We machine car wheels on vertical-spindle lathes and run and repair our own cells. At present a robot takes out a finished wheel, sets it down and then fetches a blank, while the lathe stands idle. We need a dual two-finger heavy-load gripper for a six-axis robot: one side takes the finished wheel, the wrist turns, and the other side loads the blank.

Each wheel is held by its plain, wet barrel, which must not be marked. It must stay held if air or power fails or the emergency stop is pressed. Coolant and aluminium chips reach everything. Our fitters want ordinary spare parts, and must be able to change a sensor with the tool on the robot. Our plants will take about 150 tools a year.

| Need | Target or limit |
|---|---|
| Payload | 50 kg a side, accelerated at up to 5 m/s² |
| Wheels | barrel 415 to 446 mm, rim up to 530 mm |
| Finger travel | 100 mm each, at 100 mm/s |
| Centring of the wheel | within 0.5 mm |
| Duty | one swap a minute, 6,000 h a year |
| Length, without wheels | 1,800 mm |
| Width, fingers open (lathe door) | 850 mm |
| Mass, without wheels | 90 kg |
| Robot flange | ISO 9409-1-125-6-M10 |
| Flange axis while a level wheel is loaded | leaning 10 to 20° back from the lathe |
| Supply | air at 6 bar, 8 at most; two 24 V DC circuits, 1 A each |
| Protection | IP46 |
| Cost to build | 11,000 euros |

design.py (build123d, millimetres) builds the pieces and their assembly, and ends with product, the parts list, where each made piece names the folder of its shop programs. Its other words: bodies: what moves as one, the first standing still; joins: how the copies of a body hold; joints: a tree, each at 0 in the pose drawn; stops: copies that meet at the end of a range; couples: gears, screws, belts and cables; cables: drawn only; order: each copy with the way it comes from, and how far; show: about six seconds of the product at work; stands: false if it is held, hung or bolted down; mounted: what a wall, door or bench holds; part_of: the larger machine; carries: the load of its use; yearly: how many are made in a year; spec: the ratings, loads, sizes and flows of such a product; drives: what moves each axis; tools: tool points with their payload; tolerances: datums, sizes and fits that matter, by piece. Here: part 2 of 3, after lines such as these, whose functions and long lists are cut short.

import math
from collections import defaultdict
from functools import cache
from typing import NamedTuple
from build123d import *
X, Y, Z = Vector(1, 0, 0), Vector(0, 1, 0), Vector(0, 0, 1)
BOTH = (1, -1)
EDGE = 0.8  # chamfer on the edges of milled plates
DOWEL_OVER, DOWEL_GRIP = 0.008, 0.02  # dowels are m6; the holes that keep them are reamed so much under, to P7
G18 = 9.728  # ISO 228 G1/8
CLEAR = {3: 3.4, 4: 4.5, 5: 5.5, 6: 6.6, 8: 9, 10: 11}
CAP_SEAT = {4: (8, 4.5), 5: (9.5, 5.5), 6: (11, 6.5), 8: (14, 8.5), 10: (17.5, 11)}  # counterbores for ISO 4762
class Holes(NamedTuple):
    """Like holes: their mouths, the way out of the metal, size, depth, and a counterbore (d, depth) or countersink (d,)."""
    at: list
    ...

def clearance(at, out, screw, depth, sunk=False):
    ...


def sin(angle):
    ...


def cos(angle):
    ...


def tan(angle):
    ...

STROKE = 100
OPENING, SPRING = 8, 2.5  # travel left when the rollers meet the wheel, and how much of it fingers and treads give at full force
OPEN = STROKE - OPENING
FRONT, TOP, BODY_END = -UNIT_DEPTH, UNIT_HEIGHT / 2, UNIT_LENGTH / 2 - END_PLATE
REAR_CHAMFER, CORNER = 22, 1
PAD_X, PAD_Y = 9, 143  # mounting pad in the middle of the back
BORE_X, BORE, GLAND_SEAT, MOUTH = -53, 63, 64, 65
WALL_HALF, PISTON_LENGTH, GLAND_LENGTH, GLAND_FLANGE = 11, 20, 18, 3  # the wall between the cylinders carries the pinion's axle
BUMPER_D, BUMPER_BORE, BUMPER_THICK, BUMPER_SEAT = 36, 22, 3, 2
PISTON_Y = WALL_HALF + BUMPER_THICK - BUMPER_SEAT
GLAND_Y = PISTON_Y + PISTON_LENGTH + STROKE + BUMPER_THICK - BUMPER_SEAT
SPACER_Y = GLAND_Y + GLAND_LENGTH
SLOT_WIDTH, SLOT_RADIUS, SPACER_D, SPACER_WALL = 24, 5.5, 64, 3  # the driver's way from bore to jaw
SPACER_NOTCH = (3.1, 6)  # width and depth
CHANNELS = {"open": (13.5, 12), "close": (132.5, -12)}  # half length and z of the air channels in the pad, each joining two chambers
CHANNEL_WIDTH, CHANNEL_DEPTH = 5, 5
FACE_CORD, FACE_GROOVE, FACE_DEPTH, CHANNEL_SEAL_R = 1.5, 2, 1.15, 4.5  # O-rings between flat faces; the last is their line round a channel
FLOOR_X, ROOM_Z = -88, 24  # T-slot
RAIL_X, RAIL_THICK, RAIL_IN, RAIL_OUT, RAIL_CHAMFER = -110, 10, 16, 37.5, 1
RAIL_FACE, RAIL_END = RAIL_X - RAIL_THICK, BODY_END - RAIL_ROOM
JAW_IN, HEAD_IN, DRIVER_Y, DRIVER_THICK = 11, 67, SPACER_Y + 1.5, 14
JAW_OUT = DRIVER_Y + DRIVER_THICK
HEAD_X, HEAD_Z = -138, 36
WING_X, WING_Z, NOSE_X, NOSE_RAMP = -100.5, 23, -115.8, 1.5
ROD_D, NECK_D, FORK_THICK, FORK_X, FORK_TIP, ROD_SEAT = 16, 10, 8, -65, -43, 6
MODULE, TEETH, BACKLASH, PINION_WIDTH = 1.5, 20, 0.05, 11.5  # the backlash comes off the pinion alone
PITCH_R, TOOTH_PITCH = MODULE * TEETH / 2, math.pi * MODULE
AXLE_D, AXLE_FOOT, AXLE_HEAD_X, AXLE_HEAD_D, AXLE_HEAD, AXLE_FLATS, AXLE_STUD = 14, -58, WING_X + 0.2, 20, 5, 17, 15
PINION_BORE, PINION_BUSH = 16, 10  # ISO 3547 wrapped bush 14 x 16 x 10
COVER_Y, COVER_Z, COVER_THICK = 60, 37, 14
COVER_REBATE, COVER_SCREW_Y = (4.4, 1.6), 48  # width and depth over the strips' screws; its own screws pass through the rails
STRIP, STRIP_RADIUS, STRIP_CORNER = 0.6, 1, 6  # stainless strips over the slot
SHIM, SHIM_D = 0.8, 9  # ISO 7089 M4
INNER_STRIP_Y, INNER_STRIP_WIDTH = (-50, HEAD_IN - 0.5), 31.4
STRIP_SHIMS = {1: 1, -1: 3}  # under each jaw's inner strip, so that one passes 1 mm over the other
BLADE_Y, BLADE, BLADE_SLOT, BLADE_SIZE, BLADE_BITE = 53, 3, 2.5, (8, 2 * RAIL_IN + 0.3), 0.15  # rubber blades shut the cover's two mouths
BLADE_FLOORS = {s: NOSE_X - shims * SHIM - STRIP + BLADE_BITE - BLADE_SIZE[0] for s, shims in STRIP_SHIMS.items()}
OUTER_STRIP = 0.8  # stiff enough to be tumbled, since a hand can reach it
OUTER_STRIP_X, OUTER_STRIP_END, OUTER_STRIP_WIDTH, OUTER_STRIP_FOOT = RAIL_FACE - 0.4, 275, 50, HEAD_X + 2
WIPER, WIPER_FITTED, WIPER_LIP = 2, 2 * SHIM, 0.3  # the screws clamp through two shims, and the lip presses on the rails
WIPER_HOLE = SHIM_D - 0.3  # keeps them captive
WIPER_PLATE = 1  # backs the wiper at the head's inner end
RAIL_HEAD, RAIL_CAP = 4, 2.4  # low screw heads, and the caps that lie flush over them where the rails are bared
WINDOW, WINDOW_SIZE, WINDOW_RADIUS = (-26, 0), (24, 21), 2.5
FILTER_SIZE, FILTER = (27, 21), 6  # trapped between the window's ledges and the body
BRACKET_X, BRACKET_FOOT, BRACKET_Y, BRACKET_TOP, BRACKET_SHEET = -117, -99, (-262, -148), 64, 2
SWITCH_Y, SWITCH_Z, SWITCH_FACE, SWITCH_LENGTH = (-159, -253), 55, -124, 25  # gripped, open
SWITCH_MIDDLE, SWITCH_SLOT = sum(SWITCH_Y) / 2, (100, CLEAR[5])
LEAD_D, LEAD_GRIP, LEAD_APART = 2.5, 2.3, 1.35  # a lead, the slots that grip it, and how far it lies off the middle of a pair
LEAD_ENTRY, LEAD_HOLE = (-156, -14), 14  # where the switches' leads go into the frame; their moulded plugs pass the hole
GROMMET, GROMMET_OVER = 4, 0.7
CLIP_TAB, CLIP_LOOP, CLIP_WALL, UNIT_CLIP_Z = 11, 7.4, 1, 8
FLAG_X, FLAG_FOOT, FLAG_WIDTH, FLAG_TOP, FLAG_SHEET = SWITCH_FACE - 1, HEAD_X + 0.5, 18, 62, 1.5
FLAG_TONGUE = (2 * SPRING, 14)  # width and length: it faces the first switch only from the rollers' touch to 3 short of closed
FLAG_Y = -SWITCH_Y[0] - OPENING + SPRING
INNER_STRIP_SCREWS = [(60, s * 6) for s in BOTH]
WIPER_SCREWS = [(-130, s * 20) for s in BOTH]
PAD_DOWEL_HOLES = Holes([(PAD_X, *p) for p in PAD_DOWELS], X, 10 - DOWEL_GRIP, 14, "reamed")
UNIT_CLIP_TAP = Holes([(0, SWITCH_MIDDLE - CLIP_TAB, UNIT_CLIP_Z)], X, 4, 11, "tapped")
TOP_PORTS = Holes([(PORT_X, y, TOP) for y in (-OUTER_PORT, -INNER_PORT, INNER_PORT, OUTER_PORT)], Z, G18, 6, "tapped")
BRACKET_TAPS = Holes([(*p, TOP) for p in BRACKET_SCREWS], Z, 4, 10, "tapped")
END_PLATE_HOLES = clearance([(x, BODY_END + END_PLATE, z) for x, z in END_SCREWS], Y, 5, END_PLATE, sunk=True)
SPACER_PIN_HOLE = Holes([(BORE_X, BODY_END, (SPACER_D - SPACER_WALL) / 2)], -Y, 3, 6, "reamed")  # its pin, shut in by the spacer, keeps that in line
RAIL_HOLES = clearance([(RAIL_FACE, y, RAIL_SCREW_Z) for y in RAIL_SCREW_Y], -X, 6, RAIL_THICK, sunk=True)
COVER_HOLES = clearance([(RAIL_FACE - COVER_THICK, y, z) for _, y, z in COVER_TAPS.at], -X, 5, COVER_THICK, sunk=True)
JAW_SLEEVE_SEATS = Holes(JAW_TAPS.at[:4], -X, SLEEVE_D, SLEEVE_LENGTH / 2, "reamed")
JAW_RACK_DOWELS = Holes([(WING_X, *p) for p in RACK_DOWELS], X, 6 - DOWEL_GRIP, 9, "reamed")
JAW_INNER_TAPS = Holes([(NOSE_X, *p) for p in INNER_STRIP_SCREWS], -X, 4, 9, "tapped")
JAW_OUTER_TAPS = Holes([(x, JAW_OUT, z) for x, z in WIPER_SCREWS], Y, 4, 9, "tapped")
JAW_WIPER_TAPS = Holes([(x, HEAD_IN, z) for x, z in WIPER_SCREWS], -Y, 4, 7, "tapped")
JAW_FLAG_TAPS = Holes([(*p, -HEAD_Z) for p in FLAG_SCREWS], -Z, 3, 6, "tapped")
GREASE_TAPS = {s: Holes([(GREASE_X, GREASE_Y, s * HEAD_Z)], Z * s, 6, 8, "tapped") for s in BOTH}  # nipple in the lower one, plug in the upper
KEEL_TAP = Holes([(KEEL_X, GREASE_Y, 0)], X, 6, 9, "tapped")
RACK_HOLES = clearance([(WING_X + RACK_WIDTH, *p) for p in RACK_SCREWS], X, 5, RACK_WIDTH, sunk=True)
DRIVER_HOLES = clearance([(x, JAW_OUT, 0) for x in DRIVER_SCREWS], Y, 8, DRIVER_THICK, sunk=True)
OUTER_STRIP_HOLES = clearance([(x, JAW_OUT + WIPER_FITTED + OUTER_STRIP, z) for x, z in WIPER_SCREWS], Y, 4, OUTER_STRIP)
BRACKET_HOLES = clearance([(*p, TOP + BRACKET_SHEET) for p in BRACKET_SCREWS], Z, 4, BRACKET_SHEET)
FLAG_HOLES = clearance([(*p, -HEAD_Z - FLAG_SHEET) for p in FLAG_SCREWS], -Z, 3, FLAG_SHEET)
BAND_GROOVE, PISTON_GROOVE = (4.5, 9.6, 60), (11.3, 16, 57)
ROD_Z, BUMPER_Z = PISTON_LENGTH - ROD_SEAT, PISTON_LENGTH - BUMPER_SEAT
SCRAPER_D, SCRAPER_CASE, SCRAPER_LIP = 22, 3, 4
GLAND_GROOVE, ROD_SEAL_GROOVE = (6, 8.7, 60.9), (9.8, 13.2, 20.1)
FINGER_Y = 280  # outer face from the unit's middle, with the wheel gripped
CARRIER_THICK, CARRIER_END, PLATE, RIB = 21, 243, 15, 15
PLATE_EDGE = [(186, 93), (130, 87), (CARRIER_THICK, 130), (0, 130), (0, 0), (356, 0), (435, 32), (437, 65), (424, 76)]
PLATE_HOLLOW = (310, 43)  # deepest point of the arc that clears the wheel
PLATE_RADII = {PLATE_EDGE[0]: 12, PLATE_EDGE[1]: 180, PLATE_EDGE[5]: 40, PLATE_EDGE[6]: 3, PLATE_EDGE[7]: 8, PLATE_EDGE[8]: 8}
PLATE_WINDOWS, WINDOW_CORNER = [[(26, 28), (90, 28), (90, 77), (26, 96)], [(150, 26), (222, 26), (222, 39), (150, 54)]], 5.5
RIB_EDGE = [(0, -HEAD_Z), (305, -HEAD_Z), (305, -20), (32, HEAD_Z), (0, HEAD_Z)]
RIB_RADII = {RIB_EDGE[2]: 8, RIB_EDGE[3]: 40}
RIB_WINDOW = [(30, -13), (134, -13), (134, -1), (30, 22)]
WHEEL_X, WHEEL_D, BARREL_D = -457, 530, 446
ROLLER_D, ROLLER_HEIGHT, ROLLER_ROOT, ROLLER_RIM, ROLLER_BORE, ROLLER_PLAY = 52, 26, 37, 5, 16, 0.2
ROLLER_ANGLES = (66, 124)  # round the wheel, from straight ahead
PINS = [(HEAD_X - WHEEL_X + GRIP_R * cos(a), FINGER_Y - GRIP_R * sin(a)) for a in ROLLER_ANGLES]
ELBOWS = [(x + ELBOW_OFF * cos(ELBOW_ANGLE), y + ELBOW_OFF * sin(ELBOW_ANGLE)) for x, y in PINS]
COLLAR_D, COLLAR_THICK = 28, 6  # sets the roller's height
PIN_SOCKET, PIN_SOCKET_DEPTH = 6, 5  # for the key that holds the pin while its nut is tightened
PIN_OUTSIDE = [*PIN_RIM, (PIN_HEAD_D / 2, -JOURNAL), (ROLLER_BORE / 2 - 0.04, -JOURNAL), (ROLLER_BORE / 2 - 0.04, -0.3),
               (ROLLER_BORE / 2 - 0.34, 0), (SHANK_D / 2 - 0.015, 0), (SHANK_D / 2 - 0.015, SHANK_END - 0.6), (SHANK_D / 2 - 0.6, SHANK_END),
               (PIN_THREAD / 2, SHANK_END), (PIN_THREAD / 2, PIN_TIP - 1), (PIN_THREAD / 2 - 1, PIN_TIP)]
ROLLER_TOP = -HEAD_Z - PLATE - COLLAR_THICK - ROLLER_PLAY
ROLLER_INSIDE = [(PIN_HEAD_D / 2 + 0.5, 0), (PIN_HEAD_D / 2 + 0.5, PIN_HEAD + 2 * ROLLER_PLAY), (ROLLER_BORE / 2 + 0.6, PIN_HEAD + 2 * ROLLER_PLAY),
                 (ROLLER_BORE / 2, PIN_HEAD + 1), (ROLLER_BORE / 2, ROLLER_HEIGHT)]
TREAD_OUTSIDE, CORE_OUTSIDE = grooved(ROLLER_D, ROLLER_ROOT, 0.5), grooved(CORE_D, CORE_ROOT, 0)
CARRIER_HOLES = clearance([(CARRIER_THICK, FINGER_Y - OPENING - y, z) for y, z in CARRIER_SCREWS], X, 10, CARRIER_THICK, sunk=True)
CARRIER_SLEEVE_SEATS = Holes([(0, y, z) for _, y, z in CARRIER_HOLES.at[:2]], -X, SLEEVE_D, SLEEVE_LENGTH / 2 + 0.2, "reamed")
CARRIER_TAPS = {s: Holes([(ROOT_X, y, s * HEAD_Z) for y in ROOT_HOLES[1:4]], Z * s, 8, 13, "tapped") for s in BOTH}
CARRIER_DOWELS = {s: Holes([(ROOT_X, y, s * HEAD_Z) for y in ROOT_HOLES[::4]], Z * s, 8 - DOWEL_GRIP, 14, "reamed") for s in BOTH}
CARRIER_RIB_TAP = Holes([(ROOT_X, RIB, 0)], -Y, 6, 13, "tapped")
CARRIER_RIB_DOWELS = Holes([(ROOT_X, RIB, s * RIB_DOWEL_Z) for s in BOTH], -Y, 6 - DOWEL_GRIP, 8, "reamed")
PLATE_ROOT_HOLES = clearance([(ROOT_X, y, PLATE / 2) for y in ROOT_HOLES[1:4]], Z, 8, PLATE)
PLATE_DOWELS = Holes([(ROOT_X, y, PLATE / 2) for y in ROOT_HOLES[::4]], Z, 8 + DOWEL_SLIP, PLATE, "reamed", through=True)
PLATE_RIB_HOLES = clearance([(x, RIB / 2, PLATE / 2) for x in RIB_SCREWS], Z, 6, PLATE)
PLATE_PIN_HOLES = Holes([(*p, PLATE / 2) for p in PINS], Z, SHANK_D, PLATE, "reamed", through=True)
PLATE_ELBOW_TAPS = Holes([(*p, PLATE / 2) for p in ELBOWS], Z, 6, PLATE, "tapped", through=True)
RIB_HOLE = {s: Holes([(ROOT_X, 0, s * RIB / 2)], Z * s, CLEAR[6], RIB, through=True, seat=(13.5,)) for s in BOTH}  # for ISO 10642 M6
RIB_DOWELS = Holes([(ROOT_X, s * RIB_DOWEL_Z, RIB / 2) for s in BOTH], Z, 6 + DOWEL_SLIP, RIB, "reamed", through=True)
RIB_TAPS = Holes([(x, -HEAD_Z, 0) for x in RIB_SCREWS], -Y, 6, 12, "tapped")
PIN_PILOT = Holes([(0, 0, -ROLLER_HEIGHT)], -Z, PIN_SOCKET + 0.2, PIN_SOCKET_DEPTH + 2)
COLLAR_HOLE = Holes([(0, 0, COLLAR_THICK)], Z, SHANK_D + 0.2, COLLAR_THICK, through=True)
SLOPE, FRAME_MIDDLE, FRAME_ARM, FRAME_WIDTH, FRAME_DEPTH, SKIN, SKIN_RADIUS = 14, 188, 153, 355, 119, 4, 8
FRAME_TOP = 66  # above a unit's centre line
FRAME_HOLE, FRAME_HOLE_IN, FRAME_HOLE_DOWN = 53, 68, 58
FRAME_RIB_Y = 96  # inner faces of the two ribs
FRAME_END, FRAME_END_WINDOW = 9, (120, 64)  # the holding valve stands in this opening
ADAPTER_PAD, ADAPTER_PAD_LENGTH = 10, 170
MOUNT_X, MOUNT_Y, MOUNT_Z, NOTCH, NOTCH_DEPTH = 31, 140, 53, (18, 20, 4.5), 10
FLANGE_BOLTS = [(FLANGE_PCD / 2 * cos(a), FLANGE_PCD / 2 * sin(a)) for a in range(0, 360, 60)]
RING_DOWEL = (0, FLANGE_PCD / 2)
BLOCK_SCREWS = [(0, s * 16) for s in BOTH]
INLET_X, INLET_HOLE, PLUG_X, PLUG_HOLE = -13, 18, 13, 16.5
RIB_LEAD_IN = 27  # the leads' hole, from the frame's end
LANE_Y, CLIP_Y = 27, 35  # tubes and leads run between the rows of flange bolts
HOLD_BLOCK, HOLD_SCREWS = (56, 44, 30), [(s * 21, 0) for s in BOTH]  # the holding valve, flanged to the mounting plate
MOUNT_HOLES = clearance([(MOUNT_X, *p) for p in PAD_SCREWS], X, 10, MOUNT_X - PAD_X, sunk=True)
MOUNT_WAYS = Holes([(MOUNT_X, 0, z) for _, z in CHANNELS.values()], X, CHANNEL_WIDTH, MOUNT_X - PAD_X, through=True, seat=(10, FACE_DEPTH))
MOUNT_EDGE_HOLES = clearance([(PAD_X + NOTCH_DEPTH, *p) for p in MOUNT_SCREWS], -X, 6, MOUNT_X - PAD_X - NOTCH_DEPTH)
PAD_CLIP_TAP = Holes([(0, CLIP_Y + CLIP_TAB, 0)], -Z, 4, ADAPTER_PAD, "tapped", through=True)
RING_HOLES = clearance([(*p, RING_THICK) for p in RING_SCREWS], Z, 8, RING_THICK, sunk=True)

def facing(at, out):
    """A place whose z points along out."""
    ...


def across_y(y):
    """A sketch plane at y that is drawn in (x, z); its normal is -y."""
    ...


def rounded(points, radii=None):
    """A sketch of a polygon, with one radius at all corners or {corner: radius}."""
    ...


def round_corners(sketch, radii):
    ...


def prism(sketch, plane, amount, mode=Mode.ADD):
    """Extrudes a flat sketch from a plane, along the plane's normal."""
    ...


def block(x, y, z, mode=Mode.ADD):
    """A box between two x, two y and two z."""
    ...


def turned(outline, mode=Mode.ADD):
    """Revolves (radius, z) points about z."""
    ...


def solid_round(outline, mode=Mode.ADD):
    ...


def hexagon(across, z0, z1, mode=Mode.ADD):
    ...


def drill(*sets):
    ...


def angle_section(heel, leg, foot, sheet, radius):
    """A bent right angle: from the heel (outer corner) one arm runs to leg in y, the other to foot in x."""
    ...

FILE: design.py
def make_gland_spacer():
    """A slotted tube that takes the gland's thrust to the end plate."""
    with BuildPart() as spacer:
        with BuildSketch():
            Circle(SPACER_D / 2)
            Circle(SPACER_D / 2 - SPACER_WALL, mode=Mode.SUBTRACT)
            Rectangle(SPACER_D, SLOT_WIDTH, align=(Align.MAX, Align.CENTER), mode=Mode.SUBTRACT)
        extrude(amount=BODY_END - SPACER_Y)
        with BuildSketch(Plane.XZ):
            with Locations((0, BODY_END - SPACER_Y)):
                SlotOverall(2 * SPACER_NOTCH[1], SPACER_NOTCH[0], rotation=90)
        extrude(amount=SPACER_D / 2, mode=Mode.SUBTRACT)
    return spacer.part


def make_centre_cover():
    width, depth = COVER_REBATE
    with BuildPart() as cover:
        with BuildSketch(Plane.YZ.offset(RAIL_FACE)):
            RectangleRounded(2 * COVER_Y, 2 * COVER_Z, CORNER)
        extrude(amount=-COVER_THICK)
        for s, floor in BLADE_FLOORS.items():
            block((RAIL_FACE - depth, RAIL_FACE), (s * (COVER_Y - width), s * COVER_Y), (-COVER_Z, COVER_Z), Mode.SUBTRACT)
            with BuildSketch(Plane.YZ.offset(RAIL_FACE)):
                with Locations((s * BLADE_Y, 0)):
                    SlotCenterToCenter(BLADE_SIZE[1], BLADE_SLOT, rotation=90)
            extrude(amount=floor - RAIL_FACE, mode=Mode.SUBTRACT)
        drill(COVER_HOLES)
    return cover.part


def make_cover_blade():
    """Pressed into a slot of the centre cover; it reaches between the rails, down to an inner strip."""
    with BuildPart() as blade:
        block((0, BLADE_SIZE[0]), (-BLADE_SIZE[1] / 2, BLADE_SIZE[1] / 2), (0, BLADE))
    return blade.part


def make_inner_strip():
    """Flat, in (y, z) of the unit. The two of a unit slide over each other under the centre cover."""
    with BuildPart() as strip:
        with BuildSketch():
            with Locations((sum(INNER_STRIP_Y) / 2, 0)):
                RectangleRounded(INNER_STRIP_Y[1] - INNER_STRIP_Y[0], INNER_STRIP_WIDTH, STRIP_CORNER / 3)
            with Locations(*INNER_STRIP_SCREWS):
                Circle(CLEAR[4] / 2, mode=Mode.SUBTRACT)
        extrude(amount=STRIP)
    return strip.part


def make_outer_strip():
    with BuildPart() as strip:
        section = angle_section((OUTER_STRIP_X, JAW_OUT + WIPER_FITTED), OUTER_STRIP_END, OUTER_STRIP_FOOT, OUTER_STRIP, STRIP_RADIUS)
        prism(section, Plane.XY.offset(-OUTER_STRIP_WIDTH / 2), OUTER_STRIP_WIDTH)
        fillet(strip.edges().filter_by(Axis.X).group_by(Axis.Y)[-1], STRIP_CORNER)
        drill(OUTER_STRIP_HOLES)
    return strip.part


def make_wiper():
    """Flat, in (x, z) of the unit."""
    with BuildPart() as wiper:
        block((HEAD_X + 1, RAIL_FACE + WIPER_LIP), (1 - HEAD_Z, HEAD_Z - 1), (0, WIPER))
        with Locations(*WIPER_SCREWS):
            Hole(WIPER_HOLE / 2)
    return wiper.part


def make_wiper_plate():
    """Flat, in (x, z) of the unit."""
    with BuildPart() as plate:
        block((HEAD_X + 1, RAIL_FACE - 2), (2 - HEAD_Z, HEAD_Z - 2), (0, WIPER_PLATE))
        with Locations(*WIPER_SCREWS):
            Hole(CLEAR[4] / 2)
    return plate.part


def make_lead_grommet():
    """Pushed sideways over two leads, and pressed into their hole in the frame."""
    with BuildPart() as grommet:
        with BuildSketch():
            Circle((LEAD_HOLE + GROMMET_OVER) / 2)
            with Locations((LEAD_HOLE / 2, 0)):
                SlotCenterToCenter(LEAD_HOLE + 2 * LEAD_APART, LEAD_GRIP, mode=Mode.SUBTRACT)
        extrude(amount=GROMMET)
    return grommet.part


def make_sensor_bracket():
    with BuildPart() as bracket:
        section = angle_section((BRACKET_X, TOP), BRACKET_TOP, BRACKET_FOOT, BRACKET_SHEET, BRACKET_SHEET)
        prism(section, across_y(BRACKET_Y[1]), BRACKET_Y[1] - BRACKET_Y[0])
        with BuildSketch(Plane.YZ.offset(BRACKET_X)):
            with Locations((SWITCH_MIDDLE, SWITCH_Z)):
                SlotOverall(*SWITCH_SLOT)
        extrude(amount=BRACKET_SHEET, mode=Mode.SUBTRACT)
        drill(BRACKET_HOLES)
    return bracket.part


def make_flag():
    with BuildPart() as flag:
        section = angle_section((FLAG_X, -HEAD_Z), -FLAG_TOP, FLAG_FOOT, FLAG_SHEET, FLAG_SHEET)
        prism(section, across_y(FLAG_Y + FLAG_WIDTH / 2), FLAG_WIDTH)
        width, length = FLAG_TONGUE
        for s in BOTH:
            block((FLAG_FOOT, FLAG_X), (FLAG_Y + s * width / 2, FLAG_Y + s * FLAG_WIDTH), (-FLAG_TOP, length - FLAG_TOP), Mode.SUBTRACT)
        drill(FLAG_HOLES)
    return flag.part


# ---------------------------------------------------------------- pieces of a finger
def make_carrier():
    with BuildPart() as carrier:
        block((0, CARRIER_THICK), (RIB, CARRIER_END), (-HEAD_Z, HEAD_Z))
        drill(CARRIER_HOLES, CARRIER_SLEEVE_SEATS, CARRIER_RIB_TAP, CARRIER_RIB_DOWELS, *CARRIER_TAPS.values(), *CARRIER_DOWELS.values())
    return carrier.part


def make_finger_plate():
    with BuildPart() as plate:
        with BuildSketch() as outline:
            with BuildLine():
                Polyline(*PLATE_EDGE)
                ThreePointArc(PLATE_EDGE[-1], PLATE_HOLLOW, PLATE_EDGE[0])
            make_face()
            round_corners(outline, PLATE_RADII)
        extrude(amount=PLATE / 2, both=True)
        for window in PLATE_WINDOWS:
            prism(rounded(window, WINDOW_CORNER), Plane.XY.offset(-PLATE / 2), PLATE, Mode.SUBTRACT)
        drill(PLATE_ROOT_HOLES, PLATE_DOWELS, PLATE_RIB_HOLES, PLATE_PIN_HOLES, PLATE_ELBOW_TAPS)
    return plate.part


def make_finger_rib():
    with BuildPart() as rib:
        prism(rounded(RIB_EDGE, RIB_RADII), Plane.XY.offset(-RIB / 2), RIB)
        prism(rounded(RIB_WINDOW, WINDOW_CORNER), Plane.XY.offset(-RIB / 2), RIB, Mode.SUBTRACT)
        drill(*RIB_HOLE.values(), RIB_DOWELS, RIB_TAPS)
    return rib.part


def make_roller():
    with BuildPart() as roller:
        solid_round(CORE_OUTSIDE)
        solid_round(ROLLER_INSIDE, Mode.SUBTRACT)
    return roller.part


def make_roller_tread():
    """Polyurethane, 95 Shore A, moulded on to the roller."""
    with BuildPart() as tread:
        turned(TREAD_OUTSIDE + CORE_OUTSIDE[::-1])
    return tread.part


def make_roller_pin():
    with BuildPart() as pin:
        solid_round(PIN_OUTSIDE)
        drill(PIN_PILOT)
        hexagon(PIN_SOCKET, -ROLLER_HEIGHT, PIN_SOCKET_DEPTH - ROLLER_HEIGHT, Mode.SUBTRACT)
    return pin.part


def make_roller_collar():
    with BuildPart() as collar:
        solid_round([(COLLAR_D / 2, 0), (COLLAR_D / 2, COLLAR_THICK - EDGE), (COLLAR_D / 2 - EDGE, COLLAR_THICK)])
        drill(COLLAR_HOLE)
    return collar.part


# ---------------------------------------------------------------- bought parts
KEY = {3: 2.5, 4: 3, 5: 4, 6: 5, 8: 6, 10: 8}
CAP_HEAD = {3: 5.5, 4: 7, 5: 8.5, 6: 10, 8: 13, 10: 16}
BUTTON_HEAD = {3: (5.7, 1.65), 4: (7.6, 2.2), 6: (10.5, 3.3), 8: (14, 4.4)}
BLOCK_HIGH, BLOCK_TAP, PORT_BOSS, PORT_DEPTH, STUB = 25, 10, 6, 16, 22
VALVE_BLOCK, REGULATOR_BLOCK, BOX_BLOCK = (-13, 110, 56), (-29, 80, 48), (20, 88, 44)  # middle, length, width
WORK_PORTS = {letter: [(VALVE_BLOCK[0] + s * 12, k * 18) for k in BOTH] for letter, s in (("A", 1), ("B", -1))}  # open, close
VALVE_SOCKET, HOLD_SOCKET = (INLET_X - PLUG_X, 0), (-17, 14)
HOLD_PORTS = [(0, z) for _, z in CHANNELS.values()]
BOX_SOCKETS = [(BOX_BLOCK[0] + x, s * 11) for x in (-22, 0, 22) for s in BOTH]
SOCKET, LEAD_PLUG = 6, 36
DRESS_THREAD, DRESS_FLATS, DRESS_NUT = 50, 60, 7


def shank(d, length):
    return [(d / 2 - 0.5, -length), (d / 2, 0.5 - length)]


@cache
def make_screw(standard, d, length):
    with BuildPart() as screw:
        if standard == "ISO4762":
            solid_round([*shank(d, length), (d / 2, 0), (CAP_HEAD[d] / 2, 0), (CAP_HEAD[d] / 2, 0.9 * d), (CAP_HEAD[d] / 2 - 0.1 * d, d)])
            hexagon(KEY[d], 0.45 * d, d, Mode.SUBTRACT)
        elif standard == "DIN7984":
            solid_round([*shank(d, length), (d / 2, 0), (CAP_HEAD[d] / 2, 0), (CAP_HEAD[d] / 2, RAIL_HEAD - 0.4), (CAP_HEAD[d] / 2 - 0.4, RAIL_HEAD)])
            hexagon(KEY[d] - 1, 1, RAIL_HEAD, Mode.SUBTRACT)
        elif standard == "ISO7380":
            head, high = BUTTON_HEAD[d]
            solid_round([*shank(d, length), (d / 2, 0), (head / 2, 0), (head / 2, 0.15 * high), (0.42 * head, 0.55 * high), (0.24 * head, high)])
            hexagon(0.62 * d, 0.3 * high, high, Mode.SUBTRACT)
        elif standard == "ISO10642":
            solid_round([*shank(d, length), (d / 2, -0.62 * d), (1.12 * d, 0)])
            hexagon(0.62 * d, -0.44 * d, 0, Mode.SUBTRACT)
        else:
            solid_round([*shank(d, length), (d / 2, 0)])
            hexagon(d / 2, -0.4 * length, 0, Mode.SUBTRACT)
    return screw.part


@cache
def make_ring(bore, outside, length):
    """A washer, sleeve, bush, bumper or band."""
    with BuildPart() as ring:
        turned([(bore / 2, 0), (outside / 2, 0), (outside / 2, length), (bore / 2, length)])
    return ring.part


@cache
def make_o_ring(bore, cord):
    with BuildPart() as ring:
        Torus((bore + cord) / 2, cord / 2)
    return ring.part


@cache
def make_channel_seal(half):
    """An O-ring as it lies in the groove round a channel."""
    with BuildSketch() as course:
        SlotCenterToCenter(2 * half, 2 * CHANNEL_SEAL_R)
    with BuildPart() as ring:
        line = course.wire()
        with BuildSketch(Plane(line @ 0, z_dir=line % 0)):
            Circle(FACE_CORD / 2)
        sweep(path=line)
    return ring.part


@cache
def make_scraper():
    with BuildPart() as scraper:
        case = SCRAPER_D / 2 + 0.04
        turned([(ROD_D / 2 + 1, 0), (case, 0), (case, SCRAPER_CASE), (ROD_D / 2 + 1.3, SCRAPER_CASE), (ROD_D / 2 + 0.4, SCRAPER_LIP),
                (ROD_D / 2 - 0.15, SCRAPER_LIP), (ROD_D / 2 - 0.15, SCRAPER_LIP - 0.5), (ROD_D / 2 + 1, 1)])
    return scraper.part

@cache
def make_rail_cap():
    """Its thin skirt springs into the counterbore, and stands on the screw's head."""
    with BuildPart() as cap:
        r = CAP_SEAT[6][0] / 2
        solid_round([(r - 0.3, 0), (r + 0.15, 0.6), (r + 0.15, 1), (r - 0.02, 1.4), (r - 0.02, RAIL_CAP)])
        solid_round([(r - 1.2, 0), (r - 0.7, 0.6), (r - 0.7, 1.4)], Mode.SUBTRACT)
    return cap.part


@cache
def make_dowel(d, length):
    with BuildPart() as dowel:
        r = (d + DOWEL_OVER) / 2
        solid_round([(r - 0.5, 0), (r, 0.5), (r, length - 0.5), (r - 0.5, length)])
    return dowel.part


@cache
def make_nut(d, across, high, collar=0):
    with BuildPart() as nut:
        hexagon(across, 0, high)
        if collar:
            solid_round([(0.47 * across, high), (0.4 * across, high + collar)])
        Hole(d / 2)
    return nut.part


@cache
def make_port_plug(flanged):
    with BuildPart() as plug:
        solid_round([*shank(G18, 4.5), (G18 / 2, 0), *([(7, 0), (7, 1.5), (6, 2)] if flanged else [])])
        hexagon(5, -2.5, 2, Mode.SUBTRACT)
    return plug.part


@cache
def make_elbow():
    with BuildPart() as elbow:
        solid_round([*shank(6, 5), (3, 0), (4, 0), (4, 18), (3, 19)])
        hexagon(10, 0, 5)
        with Locations(facing((0, 0, 14.5), X)):
            Cylinder(3.9, 16, align=(Align.CENTER, Align.CENTER, Align.MIN))
            Cylinder(2, 16, align=(Align.CENTER, Align.CENTER, Align.MIN), mode=Mode.SUBTRACT)
        solid_round([(1.5, -5), (1.5, 15.5)], Mode.SUBTRACT)
    return elbow.part


@cache
def make_grease_nipple():
    with BuildPart() as nipple:
        solid_round([*shank(6, 6), (3, 0)])
        hexagon(7, 0, 3)
        solid_round([(0.8, -6), (0.8, 1.5), (2.5, 3)], Mode.SUBTRACT)
    return nipple.part


@cache
def make_vent_filter():
    with BuildPart() as vent:
        with BuildSketch():
            RectangleRounded(*(size + 0.06 for size in FILTER_SIZE), WINDOW_RADIUS)
        extrude(amount=FILTER)
    return vent.part


@cache
def make_switch():
    with BuildPart() as switch:
        solid_round([(2.2, 0), (2.5, 0.3), (2.5, SWITCH_LENGTH - 3), (2, SWITCH_LENGTH - 3), (2, SWITCH_LENGTH)])
    return switch.part


@cache
def make_lead_plug(d):
    """For an M8 or M12 socket."""
    with BuildPart() as plug:
        solid_round([(d / 2 + 1, 0), (d / 2 + 1, 8), (d / 2 + 0.5, 8), (d / 2 + 0.5, LEAD_PLUG - 5), (d / 2 - 1, LEAD_PLUG)])
        solid_round([(d / 2, 0), (d / 2, SOCKET)], Mode.SUBTRACT)
    return plug.part


@cache
def make_lead_clip():
    """Hangs under z = 0 from a screw at the origin."""
    with BuildPart() as clip:
        block((-5, 5), (-5, CLIP_TAB), (-CLIP_WALL, 0))
        Hole(CLEAR[4] / 2)
        with Locations(facing((0, CLIP_TAB, -CLIP_LOOP / 2), X)):
            Cylinder(CLIP_LOOP / 2, 10)
            Hole(CLIP_LOOP / 2 - CLIP_WALL)
    return clip.part


@cache
def make_panel_plug():
    with BuildPart() as plug:
        solid_round([*shank(16, 14), (8, 0)])
        hexagon(19, 0, 4)
        solid_round([(6, 4), (6, 16)])
        solid_round([(4.3, 6), (4.3, 16)], Mode.SUBTRACT)
    return plug.part


@cache
def make_dress_gland():
    with BuildPart() as gland:
        solid_round([*shank(DRESS_THREAD, 14), (DRESS_THREAD / 2, 0)])
        hexagon(DRESS_FLATS, 0, 14)
        drill(Holes([(INLET_X, 0, 14)], Z, 10, 28, through=True), Holes([(PLUG_X, 0, 14)], Z, 8, 28, through=True))
    return gland.part


HOLD_HOLES = Holes([(*p, HOLD_BLOCK[2]) for p in HOLD_SCREWS], Z, CLEAR[5], HOLD_BLOCK[2], through=True, seat=(CAP_SEAT[5][0], 10))
BLOCK_TAPS = Holes([(*p, 0) for p in BLOCK_SCREWS], -Z, 4, BLOCK_TAP, "tapped")


def valve_block(middle, length, width, high=BLOCK_HIGH, ports=(), sockets=()):
    """A block with push-in ports (x, y, tube) and sockets (x, y, thread) on its face."""
    with BuildSketch() as plan:
        with Locations((middle, 0)):
            RectangleRounded(length, width, 3)
    prism(plan.sketch, Plane.XY, high)
    for x, y, tube in ports:
        with Locations((x, y, high + PORT_BOSS / 2)):
            Cylinder(tube / 2 + 3, PORT_BOSS)
        drill(Holes([(x, y, high + PORT_BOSS)], Z, tube + 0.1, PORT_DEPTH, "flat"))
    for x, y, d in sockets:
        with Locations((x, y, high + SOCKET / 2)):
            Cylinder(d / 2, SOCKET)


@cache
def make_holding_valve():
    _, width, high = HOLD_BLOCK
    with BuildPart() as valve:
        valve_block(0, *HOLD_BLOCK, [(*p, 8) for p in HOLD_PORTS], [(*HOLD_SOCKET, 8)])
        drill(HOLD_HOLES, Holes([(*p, 0) for p in HOLD_PORTS], -Z, CHANNEL_WIDTH, high, through=True))
        with Locations(*(facing((s * 12, -width / 2 - 3, high - 9), Y) for s in BOTH)):  # throttle screws and bleed buttons, below
            Cylinder(4, 6)
    return valve.part


@cache
def make_valve_terminal():
    with BuildPart() as valves:
        valve_block(*VALVE_BLOCK, ports=[*((*p, 8) for pair in WORK_PORTS.values() for p in pair), (0, 0, 10)], sockets=[(*VALVE_SOCKET, 12)])
        solid_round([(6, -STUB), (8, 2 - STUB), (8, 0)])  # exhaust silencer, through the rib
        drill(BLOCK_TAPS)
    return valves.part


@cache
def make_regulator():
    middle, _, width = REGULATOR_BLOCK
    with BuildPart() as regulator:
        valve_block(*REGULATOR_BLOCK, ports=[(0, 0, 10)])
        solid_round([(8.5, -STUB), (8.5, 0)])  # inlet, through the rib
        drill(Holes([(0, 0, -STUB)], -Z, 10.1, PORT_DEPTH, "flat"), BLOCK_TAPS)
        with Locations((middle, -width / 2 - 7, BLOCK_HIGH / 2)):  # setting knob
            Cylinder(9, 14, rotation=(90, 0, 0))
    return regulator.part


@cache
def make_junction_box():
    with BuildPart() as box:
        valve_block(*BOX_BLOCK, sockets=[(*p, 8) for p in BOX_SOCKETS])
        drill(BLOCK_TAPS)
    return box.part


WHEEL_SECTION = [(38.5, -30), (38.5, -17), (41, -15), (74, -15), (79, -11), (80, -2), (85, 2), (87, 24), (90, 28), (94, 27), (97, 23), (209, 46), (254, 48),
                 (258, 53), (263, 53), (WHEEL_D / 2, 50), (WHEEL_D / 2, 45), (261, 41), (249, 39), (246, 16), (BARREL_D / 2, -14),
                 (BARREL_D / 2, -128), (240, -142), (244, -146), (244, -158), (256, -160), (261, -164), (261, -171), (252, -171), (236, -162), (232, -147),
                 (215, -132), (215, -10), (222, 20), (205, 26), (108, 2), (92, -30)]


def make_wheel():
    """The work: a turned alloy wheel."""
    with BuildPart() as wheel:
        turned(WHEEL_SECTION)
        with BuildSketch(Plane.XY.offset(60)):
            with PolarLocations(141, 9, start_angle=75):
                SlotOverall(82, 33)
            with PolarLocations(51.5, 5, start_angle=62):
                Circle(6.5)
        extrude(amount=-100, mode=Mode.SUBTRACT)
    return wheel.part


# ---------------------------------------------------------------- places, bodies and order of assembly
PLACES, BODIES, JOINS, JOINTS, COUPLES, STOPS, DRIVES, TOOLS, FLOWS, CARRIES = defaultdict(list), defaultdict(list), *([] for _ in range(8))
# Black cap screws are class 12.9, the others 8.8 or better. Screws and the pinion's axle go in with medium thread locker,
# and the plugs of the grease ways with thread sealant; neither is listed as a join
SCREWS = {
    "Rail screw": ("DIN7984", 6, 16), "Cover screw": ("ISO4762", 5, 30), "End screw": ("ISO4762", 5, 16),
    "Rack screw": ("ISO4762", 5, 16), "Piston screw": ("ISO4762", 8, 20), "Driver screw": ("ISO4762", 8, 20), "Strip screw": ("ISO7380", 4, 8),
    "Bracket screw": ("ISO7380", 4, 10), "Flag screw": ("ISO7380", 3, 6), "Gallery plug": ("ISO4026", 6, 6), "Pad screw": ("ISO4762", 10, 30),
    "Mounting screw": ("ISO4762", 6, 20), "Carrier screw": ("ISO4762", 10, 25), "Root screw": ("ISO7380", 8, 25), "Rib screw": ("ISO7380", 6, 25),
    "Rib end screw": ("ISO10642", 6, 25), "Valve screw": ("ISO4762", 4, 12), "Ring screw": ("ISO4762", 8, 20),
    "Holding screw": ("ISO4762", 5, 30), "Flange bolt": ("ISO4762", 10, 40)}
DOWELS = {"Spacer pin": (3, 10), "Rack dowel": (6, 20), "Pad dowel": (10, 45), "Rib dowel": (6, 20), "Flange dowel": (10, 35)}
ROOT_DOWEL = (8, 28)  # hardened: each takes up to 12 kN of a finger's moment
O_RINGS = {"Piston seal": (57, 3.5), "Bore seal": (60, 2), "Rod seal": (16, 2.5), "Screw seal": (9, FACE_CORD), "Port seal": (7, FACE_CORD)}
CHANNEL_SEALS = {"Opening seal": ("open", 24), "Closing seal": ("close", 175)}  # channel, and the ring's bore as sold
# Two pistons at 6 bar, less their seals' friction, give the grip force at the jaws, and 4,440 N at 8 bar. With fingers this long
# the greased guides leave about 1,000 N a finger at the wheel, and the four treads press on it with 2,280 N. On a wet barrel
# (friction 0.45) they hold 1,030 N along its axis, only 1.4 times the 740 N of the accelerated payload; a rim flange in their grooves is held by its form.
GRIP_FORCE, TEST_FORCE, PAYLOAD = 3330, 5574, 50  # N and N, both jaws summed; kg

ON_FRAME = (Pos(MOUNT_X + FRAME_ARM, 0, FRAME_TOP) * Rot(0, SLOPE, 0) * Pos(FRAME_MIDDLE / 2, 0, 0)).inverse()
LOWEST = Pos(HEAD_X - PINS[0][0] - ROLLER_D / 2, 0, ROLLER_TOP - ROLLER_HEIGHT)
FRAME = Pos(0, 0, -(Rot(0, SLOPE, 0) * Rot(0, 0, 180) * ON_FRAME * LOWEST).position.Z) * Rot(0, SLOPE, 0)
UNITS = {"A": FRAME * ON_FRAME, "B": FRAME * Rot(0, 0, 180) * ON_FRAME}


def point(frame, at):
    return [round(v, 4) for v in (frame * Pos(*at)).position]


def way(frame, out):
    return [round(v, 6) for v in (frame * Pos(*out)).position - frame.position]


def fit(piece, frame, places=(Location(),), out=None, travel=30, body="frame"):
    """Places copies of a piece, and gives the step that brings them in from the side out."""
    names = []
    for place in places:
        PLACES[piece].append(frame * place)
        names.append(f"{piece}-{len(PLACES[piece])}")
    BODIES[body] += names
    return {"put": names} | ({"from": way(frame, out), "travel": travel} if out else {})


def seats(holes, lift=0):
    """Where the screws of these holes bear."""
    sunk = holes.seat[1] if len(holes.seat) == 2 else 0
    return [facing(Vector(at) + holes.out * (lift - sunk), holes.out) for at in holes.at]


def screw_in(piece, frame, holes, lift=0, body="frame"):
    return fit(piece, frame, seats(holes, lift), holes.out, SCREWS[piece][2] + 12, body)


def pin_in(piece, frame, holes, host, body="frame"):
    """Dowels, driven to the bottom of their holes."""
    step = fit(piece, frame, seats(holes, -holes.depth), holes.out, holes.depth + 5, body)
    join(step, host, "press")
    return step


def first(step):
    return step["put"][0]


def join(step, host, kind):
    JOINS.extend([name, first(host), kind] for name in step["put"])


def group(name, steps, frame, out, travel):
    return [{"group": name, "steps": steps}, {"put": ["@" + name], "from": way(frame, out), "travel": travel}]


def middle_of(seal):
    return Pos(0, 0, (seal[0] + seal[1]) / 2)


def along_bore(y):
    return Plane((BORE_X, y, 0), x_dir=X, z_dir=Y).location


def build_cylinder(half, moving, body):
    """Built on the bench and pushed into the bore. The gland goes on to the rod from the piston's end, so its seals never cross the neck."""
    piston_at, gland_at = moving * along_bore(PISTON_Y), half * along_bore(GLAND_Y)
    rod = fit("Piston rod", piston_at, [Pos(0, 0, ROD_Z)], body=body)
    gland = fit("Gland", gland_at)
    bush = fit("Rod bush", gland_at, out=-Z)
    scraper = fit("Rod scraper", gland_at, [Pos(0, 0, GLAND_LENGTH - SCRAPER_CASE)], Z)
    piston = fit("Piston", piston_at, body=body)
    bumpers = [fit("Bumper", piston_at, [Pos(0, 0, z)], out, body=body) for z, out in ((BUMPER_SEAT - BUMPER_THICK, -Z), (BUMPER_Z, Z))]
    for step, host, kind in ((bush, gland, "press"), (scraper, gland, "press"), *((bumper, piston, "glue") for bumper in bumpers)):
        join(step, host, kind)
    steps = [rod, *group(f"gland, {body}", [gland, fit("Rod seal", gland_at, [middle_of(ROD_SEAL_GROOVE)], -Z), bush, scraper,
                                            fit("Bore seal", gland_at, [middle_of(GLAND_GROOVE)], -Z)], half, -Y, 135),
             *group(f"piston, {body}", [piston, fit("Wear band", piston_at, [Pos(0, 0, BAND_GROOVE[0] + 0.05)], -Z, body=body),
                                        fit("Piston seal", piston_at, [middle_of(PISTON_GROOVE)], Z, body=body),
                                        fit("Screw seal", piston_at, [Pos(0, 0, ROD_Z - FACE_DEPTH / 2)], Z, body=body), *bumpers], half, -Y, 30),
             screw_in("Piston screw", piston_at, clearance([(0, 0, 0)], -Z, 8, PISTON_LENGTH, sunk=True), body=body)]
    return group(f"cylinder, {body}", steps, half, Y, BODY_END), first(piston), first(gland), [first(bumper) for bumper in bumpers]


def build_jaw(moving, side, body):
    """A jaw on the bench, with its rack, grease fittings and inner wiper; gives the steps and the rack's step."""
    jaw = fit("Jaw", moving, body=body)
    rack = fit("Rack", moving, out=X, body=body)
    return [jaw, pin_in("Rack dowel", moving, JAW_RACK_DOWELS, jaw, body), rack, screw_in("Rack screw", moving, RACK_HOLES, body=body),
            *(screw_in("Gallery plug", moving, holes, -0.5, body) for holes in (KEEL_TAP, GREASE_TAPS[side])),
            fit("Grease nipple", moving, seats(GREASE_TAPS[-side]), Z * -side, body=body),
            fit("Wiper", moving, [across_y(HEAD_IN).location], -X, body=body),
            *(fit("Strip shim", moving, seats(JAW_WIPER_TAPS, k * SHIM), -Y, body=body) for k in range(2)),
            fit("Wiper plate", moving, [across_y(HEAD_IN - WIPER_FITTED).location], -Y, body=body),
            screw_in("Strip screw", moving, JAW_WIPER_TAPS, WIPER_FITTED + WIPER_PLATE, body)], rack


def build_finger(unit, side, body):
    """Carrier, plate, rib and two rollers; side is the finger's sign of y."""
    root = unit * Plane((HEAD_X, side * FINGER_Y, 0), x_dir=-X, z_dir=Z * side).location
    down = -side  # the sign of z, on the carrier, that looks to the floor
    plate_at = root * Pos(0, 0, down * (HEAD_Z + PLATE / 2))
    rib_at = unit * Plane((HEAD_X, side * (FINGER_Y - RIB / 2), 0), x_dir=-X, z_dir=Y).location
    under = lambda holes: holes._replace(at=[(x, y, down * z) for x, y, z in holes.at], out=Z * down)
    carrier = fit("Carrier", root, body=body)
    steps = [carrier, pin_in("Rib dowel", root, CARRIER_RIB_DOWELS, carrier, body), fit("Finger rib", rib_at, out=Z * side, body=body),
             screw_in("Rib end screw", rib_at, RIB_HOLE[side], body=body), pin_in("Root dowel", root, CARRIER_DOWELS[down], carrier, body),
             fit("Finger plate", plate_at, out=Z * down, body=body), screw_in("Root screw", plate_at, under(PLATE_ROOT_HOLES), body=body),
             screw_in("Rib screw", plate_at, under(PLATE_RIB_HOLES), body=body)]
    on_plate = lambda x, y: unit * Pos(HEAD_X - x, side * (FINGER_Y - y), -HEAD_Z)
    for pin, elbow, which in zip(PINS, ELBOWS, ("tip", "heel")):
        at = on_plate(*pin) * Pos(0, 0, -PLATE - COLLAR_THICK)
        name = f"{which} roller, {body}"
        roller_at = [Pos(0, 0, -ROLLER_HEIGHT - ROLLER_PLAY)]
        roller, tread = fit("Roller", at, roller_at, body=name), fit("Roller tread", at, roller_at, body=name)
        join(tread, roller, "overmould")
        steps += group(name, [fit("Roller pin", at, body=body), *group(f"moulded {name}", [roller, tread | {"in_place": "poured"}], at, Z, 70),
                              fit("Roller collar", at, out=Z, travel=45, body=body)], at, -Z, 45)
        steps += [fit("Pin washer", on_plate(*pin), out=Z, body=body), fit("Pin nut", on_plate(*pin), [Pos(0, 0, 2)], Z, body=body),  # the nut takes 25 N m
                  fit("Blast elbow", on_plate(*elbow), out=Z, body=body)]
        JOINTS.append({"name": name, "type": "hinge", "on": body, "moves": name, "at": point(at, (0, 0, -ROLLER_HEIGHT / 2)), "axis": way(at, Z)})
    return [*group(f"finger, {body}", steps, root, X, 30), screw_in("Carrier screw", root, CARRIER_HOLES, body=body)]


def build_unit(letter, unit):
    """One gripper unit on its mounting plate; gives its steps and those of its two fingers."""
    housing = fit("Body", unit)
    halves = {s: unit * Rot(90 - 90 * s, 0, 0) for s in BOTH}
    steps = [housing, fit("Flanged plug", unit, seats(TOP_PORTS)[:2], Z), fit("Flush plug", unit, seats(TOP_PORTS, -0.4)[2:], Z)]
    bared = RAIL_HOLES._replace(at=[at for at in RAIL_HOLES.at if abs(at[1]) > COVER_Y])
    for half in halves.values():
        rail = fit("Guide rail", half, out=-X)
        caps = fit("Rail cap", half, seats(bared, RAIL_HEAD), -X, 10)
        join(caps, rail, "press")
        steps += [rail, screw_in("Rail screw", half, RAIL_HOLES), caps]
    cover = fit("Centre cover", unit)
    closing, blades, fingers, racks = [], [], [], {}
    for s, half in halves.items():
        body, joint = f"jaw {letter}{1 if s < 0 else 2}", f"grip {letter}" if s < 0 else f"second jaw {letter}"
        moving = half * Pos(0, OPENING, 0)
        cylinder, piston, gland, bumpers = build_cylinder(half, moving, body)
        slide, racks[s] = build_jaw(moving, s, body)
        steps += [*cylinder, *group(body, slide, half, Y, 390),
                  fit("Driver", moving, out=-X, travel=110, body=body), screw_in("Driver screw", moving, DRIVER_HOLES, body=body),
                  fit("Gland spacer", half, [along_bore(SPACER_Y)], Y, 125)]
        end_plate = fit("End plate", half)
        vent = fit("Vent filter", half, [Plane((WINDOW[0], BODY_END, WINDOW[1]), x_dir=X, z_dir=Y).location], -Y)
        join(vent, end_plate, "press")
        steps += [*group(f"end plate, {body}", [end_plate, vent, pin_in("Spacer pin", half, SPACER_PIN_HOLE, end_plate)], half, Y, 30), screw_in("End screw", half, END_PLATE_HOLES)]
        shims = STRIP_SHIMS[s]
        blades += [fit("Cover blade", unit, [Pos(BLADE_FLOORS[s], 0, 0) * across_y(s * BLADE_Y + BLADE / 2).location], X, 12)]
        join(blades[-1], cover, "press")
        closing += [fit("Strip shim", moving, seats(JAW_INNER_TAPS, k * SHIM), -X, body=body) for k in range(shims)]
        strip = fit("Inner strip", moving, [Plane.YZ.offset(NOSE_X - shims * SHIM - STRIP).location], body=body)
        closing += [strip | {"path": [[5 * v for v in way(half, -Y)], [30 * v for v in way(half, -X)]]},
                    screw_in("Strip screw", moving, JAW_INNER_TAPS, shims * SHIM + STRIP, body),
                    fit("Wiper", moving, [across_y(JAW_OUT + WIPER).location], -X, body=body),
                    *(fit("Strip shim", moving, seats(JAW_OUTER_TAPS, k * SHIM), Y, body=body) for k in range(2)),
                    fit("Outer strip", moving, out=Y, body=body), screw_in("Strip screw", moving, JAW_OUTER_TAPS, WIPER_FITTED + OUTER_STRIP, body),
                    fit("Centring sleeve", moving, seats(JAW_SLEEVE_SEATS, -JAW_SLEEVE_SEATS.depth)[::2], -X, body=body)]
        fingers += build_finger(unit, s, body)
        JOINTS.insert(0, {"name": joint, "type": "slide", "on": "frame", "moves": body, "at": point(moving, (RAIL_X, (JAW_IN + JAW_OUT) / 2, 0)),
                          "axis": way(half, Y), "range": [-OPENING, OPEN]})
        STOPS.extend([{"joint": joint, "at": -OPENING, "between": [bumpers[0], first(housing)]},
                      {"joint": joint, "at": OPEN, "between": [bumpers[1], gland]}])
    # The last jaw built is the one at -y, which carries the flag.
    DRIVES.append({"joint": joint, "by": [first(housing), piston], "rated": GRIP_FORCE, "peak": GRIP_FORCE * 8 // 6, "speed": 100})
    TOOLS.append({"on": first(housing), "at": point(unit, (WHEEL_X, 0, ROLLER_TOP)), "payload_kg": PAYLOAD})  # on the wheel's axis, amid the four rollers
    CARRIES.append({"on": [f"Roller-{len(PLACES['Roller']) - k}" for k in range(4)], "newtons": round(9.81 * PAYLOAD), "way": way(unit, -Z)})
    for (_, y, z), chamber in zip(MOUNT_WAYS.at, (PISTON_Y + OPENING / 2, GLAND_Y - STROKE / 2)):
        FLOWS.extend({"of": "air", "bar": 8, "in": point(unit, (MOUNT_X + 10, y, z)), "out": point(unit, (BORE_X, s * chamber, 24)), "bore": 3} for s in BOTH)
    gear = f"pinion {letter}"
    gear_at = unit * Plane((FLOOR_X - 0.4, 0, 0), x_dir=Z, z_dir=-X).location
    pinion = fit("Pinion", gear_at, body=gear)
    bush = fit("Pinion bush", gear_at, [Pos(0, 0, (PINION_WIDTH - PINION_BUSH) / 2)], Z, body=gear)
    join(bush, pinion, "press")
    JOINTS.append({"name": gear, "type": "hinge", "on": "frame", "moves": gear, "at": point(gear_at, (0, 0, PINION_WIDTH / 2)), "axis": way(unit, -X)})
    COUPLES.extend([{"follows": gear, "drive": f"grip {letter}", "ratio": math.degrees(1 / PITCH_R), "between": [first(pinion), first(racks[-1])]},
                    {"follows": f"second jaw {letter}", "drive": gear, "ratio": math.radians(PITCH_R), "between": [first(racks[1]), first(pinion)]}])
    steps += [*group(gear, [pinion, bush], unit, -X, 60), fit("Pinion axle", unit, [facing((AXLE_FOOT, 0, 0), -X)], -X, 100),
              *closing, *group(f"cover {letter}", [cover, *blades], unit, -X, 30), screw_in("Cover screw", unit, COVER_HOLES),
              fit("Sensor bracket", unit, out=Z), screw_in("Bracket screw", unit, BRACKET_TAPS, BRACKET_SHEET),
              pin_in("Pad dowel", unit, PAD_DOWEL_HOLES, housing)]
    for piece, (channel, _) in CHANNEL_SEALS.items():
        steps += [fit(piece, unit, [Plane((PAD_X - FACE_DEPTH / 2, 0, CHANNELS[channel][1]), x_dir=Y, z_dir=X).location], X)]
    valve_at = HOLDS_AT[letter]
    steps += [fit("Mounting plate", unit, out=X, travel=40), screw_in("Pad screw", unit, MOUNT_HOLES), fit("Port seal", unit, seats(MOUNT_WAYS, FACE_DEPTH / 2), X),
              fit("Holding valve", valve_at, out=Z), screw_in("Holding screw", valve_at, HOLD_HOLES)]
    return [*group(f"unit {letter}", steps, unit, -X, 60), screw_in("Mounting screw", unit, MOUNT_EDGE_HOLES),
            fit("Lead plug", valve_at, [Pos(*HOLD_SOCKET, HOLD_BLOCK[2])], Z, 12), *build_switches(letter, unit),
            fit("Flag", moving, out=-Z, body=body), screw_in("Flag screw", moving, JAW_FLAG_TAPS, FLAG_SHEET, body)], fingers


def build_switches(letter, unit):
    """The switches go on last and from outside. One is changed by its nut, the clip's screw, two grommets and its plug."""
    steps = []
    for y in SWITCH_Y:
        on_switch = lambda x: [facing((x, y, SWITCH_Z), X)]
        switch = [fit("Proximity switch", unit, on_switch(SWITCH_FACE)), fit("Switch nut", unit, on_switch(BRACKET_X + BRACKET_SHEET), -X)]
        steps += [*group(f"switch {letter} at {-y}", switch, unit, X, 20), fit("Switch nut", unit, on_switch(BRACKET_X - 2.5), -X, 12)]
    end, rib = WELDMENT[f"end {letter}"], WELDMENT[f"rib {letter}"]
    in_end = Plane((MOUNT_X + FRAME_END - GROMMET, *LEAD_ENTRY), x_dir=Z, z_dir=X)
    in_rib = Plane((MOUNT_X + RIB_LEAD_IN, -FRAME_RIB_Y, LEAD_ENTRY[1]), x_dir=Z, z_dir=-Y)
    for place, host in ((in_end, end), (in_rib, rib)):
        steps += [fit("Lead grommet", unit * place.location, out=Z, travel=10)]
        join(steps[-1], host, "press")
    return [*steps, fit("Lead clip", unit, [Plane(UNIT_CLIP_TAP.at[0], x_dir=-Z, z_dir=-X).location], X, 15),
            screw_in("Bracket screw", unit, UNIT_CLIP_TAP, CLIP_WALL)]


def on_rib(side, x):
    """A seat on the inner face of a rib, level with the side's middle hole; its y is up."""
    return FRAME * Plane((x, side * FRAME_RIB_Y, -FRAME_HOLE_DOWN), x_dir=X * side, z_dir=Y * -side).location


VALVES_AT, REGULATOR_AT, PANEL_PLUG_AT = on_rib(-1, INLET_X), on_rib(1, INLET_X), on_rib(1, PLUG_X)
BOX_AT = UNITS["B"] * Plane((MOUNT_X + FRAME_HOLE_IN, -FRAME_RIB_Y, FRAME_TOP - FRAME_HOLE_DOWN), x_dir=X, z_dir=Y).location
HOLDS_AT = {letter: unit * Plane((MOUNT_X, 0, 0), x_dir=Y, z_dir=X).location for letter, unit in UNITS.items()}
WELDMENT = {}


def build_frame():
    """The weldment: MIG fillets from the open underside, outer corners dressed flush."""
    top = fit("Frame top", FRAME)
    pad = fit("Adapter pad", FRAME, [Pos(0, 0, -SKIN - ADAPTER_PAD)], -Z, 130)
    ends = [fit("Frame end", unit, [Plane((MOUNT_X + FRAME_END, 0, 0), x_dir=-Y, z_dir=-X).location], -Z) for unit in UNITS.values()]
    ribs = [fit("Frame rib", FRAME, [across_y(y).location], -Z, 160) for y in (-FRAME_RIB_Y, FRAME_RIB_Y + SKIN)]
    sides = [fit("Frame side", FRAME, [across_y(y).location], Y * math.copysign(1, y)) for y in (SKIN - FRAME_WIDTH / 2, FRAME_WIDTH / 2)]
    for piece in (pad, *ends, *ribs, *sides):
        join(piece, top, "weld")
    for web in (*ribs, *sides):
        for end in ends:
            join(web, end, "weld")
    for rib in ribs:
        join(rib, pad, "weld")
    for end, rib, (letter, unit) in zip(ends, ribs, UNITS.items()):
        end["from"] = way(unit, -X)
        WELDMENT.update({f"end {letter}": end, f"rib {letter}": rib})
    return [top, pad, *ribs, *ends, *sides]


def from_below(step, place, side):
    """Comes up into the frame, then goes sideways on to a rib."""
    return step | {"path": [[30 * v for v in way(place, side)], [150 * v for v in way(FRAME, -Z)]]}


def build_controls():
    steps = [from_below(fit("Panel plug", PANEL_PLUG_AT, [facing((0, 0, -SKIN), -Z)]), PANEL_PLUG_AT, -Z), from_below(fit("Panel plug nut", PANEL_PLUG_AT), PANEL_PLUG_AT, Z)]
    behind = clearance([(*p, -SKIN) for p in BLOCK_SCREWS], -Z, 4, SKIN)
    for piece, at in (("Valve terminal", VALVES_AT), ("Regulator", REGULATOR_AT), ("Junction box", BOX_AT)):
        steps += [from_below(fit(piece, at), at, Z), screw_in("Valve screw", at, behind)]
    steps += [fit("Lead plug", BOX_AT, [Pos(*p, BLOCK_HIGH) for p in BOX_SOCKETS], Z, 12), fit("Valve plug", VALVES_AT, [Pos(*VALVE_SOCKET, BLOCK_HIGH)], Z, 12)]
    far_wall = FRAME * Plane((0, FRAME_WIDTH / 2, -FRAME_HOLE_DOWN), x_dir=X, z_dir=Y).location
    steps += [fit("Dress gland", far_wall, out=Z), from_below(fit("Dress gland nut", far_wall, [Pos(0, 0, -SKIN - DRESS_NUT)]), far_wall, -Z)]
    under_pad = FRAME * Pos(0, 0, -SKIN - ADAPTER_PAD)
    return [fit("Lead clip", under_pad, [Location(PAD_CLIP_TAP.at[0], 180)], -Z), screw_in("Bracket screw", under_pad, PAD_CLIP_TAP, CLIP_WALL), *steps]


ORDER = build_frame()
ring = fit("Adapter ring", FRAME, out=Z)
flange_dowel = fit("Flange dowel", FRAME, [Pos(*RING_DOWEL, -11)], Z, 40)
join(flange_dowel, ring, "press")
ORDER += [ring, flange_dowel, screw_in("Ring screw", FRAME, RING_HOLES), *build_controls()]
for letter, unit in UNITS.items():
    unit_steps, finger_steps = build_unit(letter, unit)
    ORDER += unit_steps + finger_steps
ORDER += [screw_in("Flange bolt", FRAME, clearance([(*p, -SKIN - ADAPTER_PAD) for p in FLANGE_BOLTS], -Z, 10, ADAPTER_PAD))]
wheel = fit("Wheel", UNITS["A"], [Pos(WHEEL_X, 0, 0)], -X, 420, "wheel")
RELEASE = 14 * TOOTH_PITCH  # an opening that frees the wheel
wheel["aside"] = {name: [RELEASE * v for v in way(UNITS["A"], Y * s)] for s, jaw in ((-1, "jaw A1"), (1, "jaw A2"))
                  for body, names in BODIES.items() if body.endswith(jaw) for name in names}
ORDER += [wheel]
JOINTS.append({"name": "wheel", "type": "slide", "on": "frame", "moves": "wheel", "at": point(UNITS["A"], (WHEEL_X, 0, 0)), "axis": way(UNITS["A"], -X),
               "range": [0, 420], "loose": True, "holds_by": ["Roller tread-1", first(wheel)], "after": {"grip A": RELEASE}})


def finger_loads(unit):
    loads = [{"on": "Finger plate-1", "newtons": TEST_FORCE / 2, "way": way(unit, Y), "at": point(unit, (WHEEL_X, FINGER_Y - PLATE_HOLLOW[1], -HEAD_Z - PLATE))}]
    for k, ((x, y), angle, other) in enumerate(zip(PINS, ROLLER_ANGLES, ROLLER_ANGLES[::-1])):
        share = abs(cos(other) / sin(angle - other))
        loads += [{"on": f"Roller-{k + 1}", "newtons": round(share * TEST_FORCE / 2), "way": way(unit, (-cos(angle), sin(angle), 0)),
                   "at": point(unit, (HEAD_X - x, FINGER_Y - y, ROLLER_TOP - ROLLER_HEIGHT / 2))}]
    return loads


# ---------------------------------------------------------------- air and wiring
VALVE_LEAD_D, TRUNK_D, TUBE_D, SUPPLY_D = 4.5, 5.5, 8, 10


def spot(frame, *at):
    return (frame * Pos(*at)).position


def cable(d, finish, corners):
    """Straight runs between the corners, bent at a little over three diameters."""
    runs = [(b - a).normalized() for a, b in zip(corners, corners[1:])]
    through = [(corners[0], runs[0])]
    for corner, before, after in zip(corners[1:], runs, runs[1:]):
        reach = 3.2 * d * tan(before.get_angle(after) / 2)
        through += [(corner - before * reach, before), (corner + after * reach, after)]
    through += [(corners[-1], runs[-1])]
    return {"d": d, "finish": finish, "through": [["frame", [round(v, 3) for v in at], [round(v, 4) for v in run]] for at, run in through]}


def from_port(block_at, port, rise, high=BLOCK_HIGH):
    """The start of a tube in a block's push-in port."""
    return [spot(block_at, *port, high + PORT_BOSS + up) for up in (1 - PORT_DEPTH, rise)]


def from_plug(block_at, socket, rise, high=BLOCK_HIGH):
    return [spot(block_at, *socket, high + LEAD_PLUG + up) for up in (0, rise)]


def under_pad(sideways, down):
    """Through the clip, from unit A's arm of the frame to B's."""
    return [spot(FRAME, s * ADAPTER_PAD_LENGTH / 2, CLIP_Y + sideways, -SKIN - ADAPTER_PAD - CLIP_LOOP / 2 - down) for s in (-1, 1)]

def switch_lead(letter, y, side, socket):
    """Over the body's top, through the clip on its back, and through the frame's end and a rib to the junction box."""
    unit, apart, (entry_y, entry_z) = UNITS[letter], LEAD_APART * side, LEAD_ENTRY
    rear, over, back, level, across = SWITCH_FACE + SWITCH_LENGTH, TOP + LEAD_D, CLIP_LOOP / 2, entry_z + apart, MOUNT_X + RIB_LEAD_IN
    corners = [(rear, y, SWITCH_Z), (rear + 8, y, SWITCH_Z), (-40, SWITCH_MIDDLE + 3 * apart, over), (-REAR_CHAMFER, SWITCH_MIDDLE + apart, over),
               (back, SWITCH_MIDDLE + apart, over - REAR_CHAMFER - back), (back, SWITCH_MIDDLE + apart, level), (back, entry_y, level), (across, entry_y, level)]
    if letter == "A":
        climb = [(across, -60 - 2 * apart, level), (across + 50 - 3 * apart, -30 + 3 * apart, 45)]
        inside = [*(spot(unit, *p) for p in climb), *under_pad(apart, -0.8), spot(BOX_AT, 75, -24, 80 - 3 * apart)]
    else:
        inside = [spot(unit, across, -45, level), spot(BOX_AT, socket[0] - 22 + 2 * apart, socket[1], BLOCK_HIGH + LEAD_PLUG + 14)]
    return cable(LEAD_D, "black rubber", [*(spot(unit, *p) for p in corners), *inside, *from_plug(BOX_AT, socket, 14)[::-1]])


def pressure_lead(letter, socket):
    """From the holding valve's switch to the junction box."""
    start = from_plug(HOLDS_AT[letter], HOLD_SOCKET, 10, HOLD_BLOCK[2])
    between = [spot(UNITS["A"], MOUNT_X + 84, -15, 36), *under_pad(0, 1.55), spot(BOX_AT, 75, -5, 88)] if letter == "A" else []
    return cable(LEAD_D, "black rubber", [*start, *between, *from_plug(BOX_AT, socket, 21)[::-1]])


def work_tube(letter, valve, inlet):
    """From a 5/3 valve to its side of the holding valve."""
    start, side = from_port(VALVES_AT, valve, FRAME_RIB_Y - LANE_Y - BLOCK_HIGH - PORT_BOSS), -1 if letter == "A" else 1
    lane = spot(FRAME, side * 80, -LANE_Y, valve[1] - FRAME_HOLE_DOWN)
    return cable(TUBE_D, "blue plastic", [*start, lane, *from_port(HOLDS_AT[letter], inlet, 45, HOLD_BLOCK[2])[::-1]])
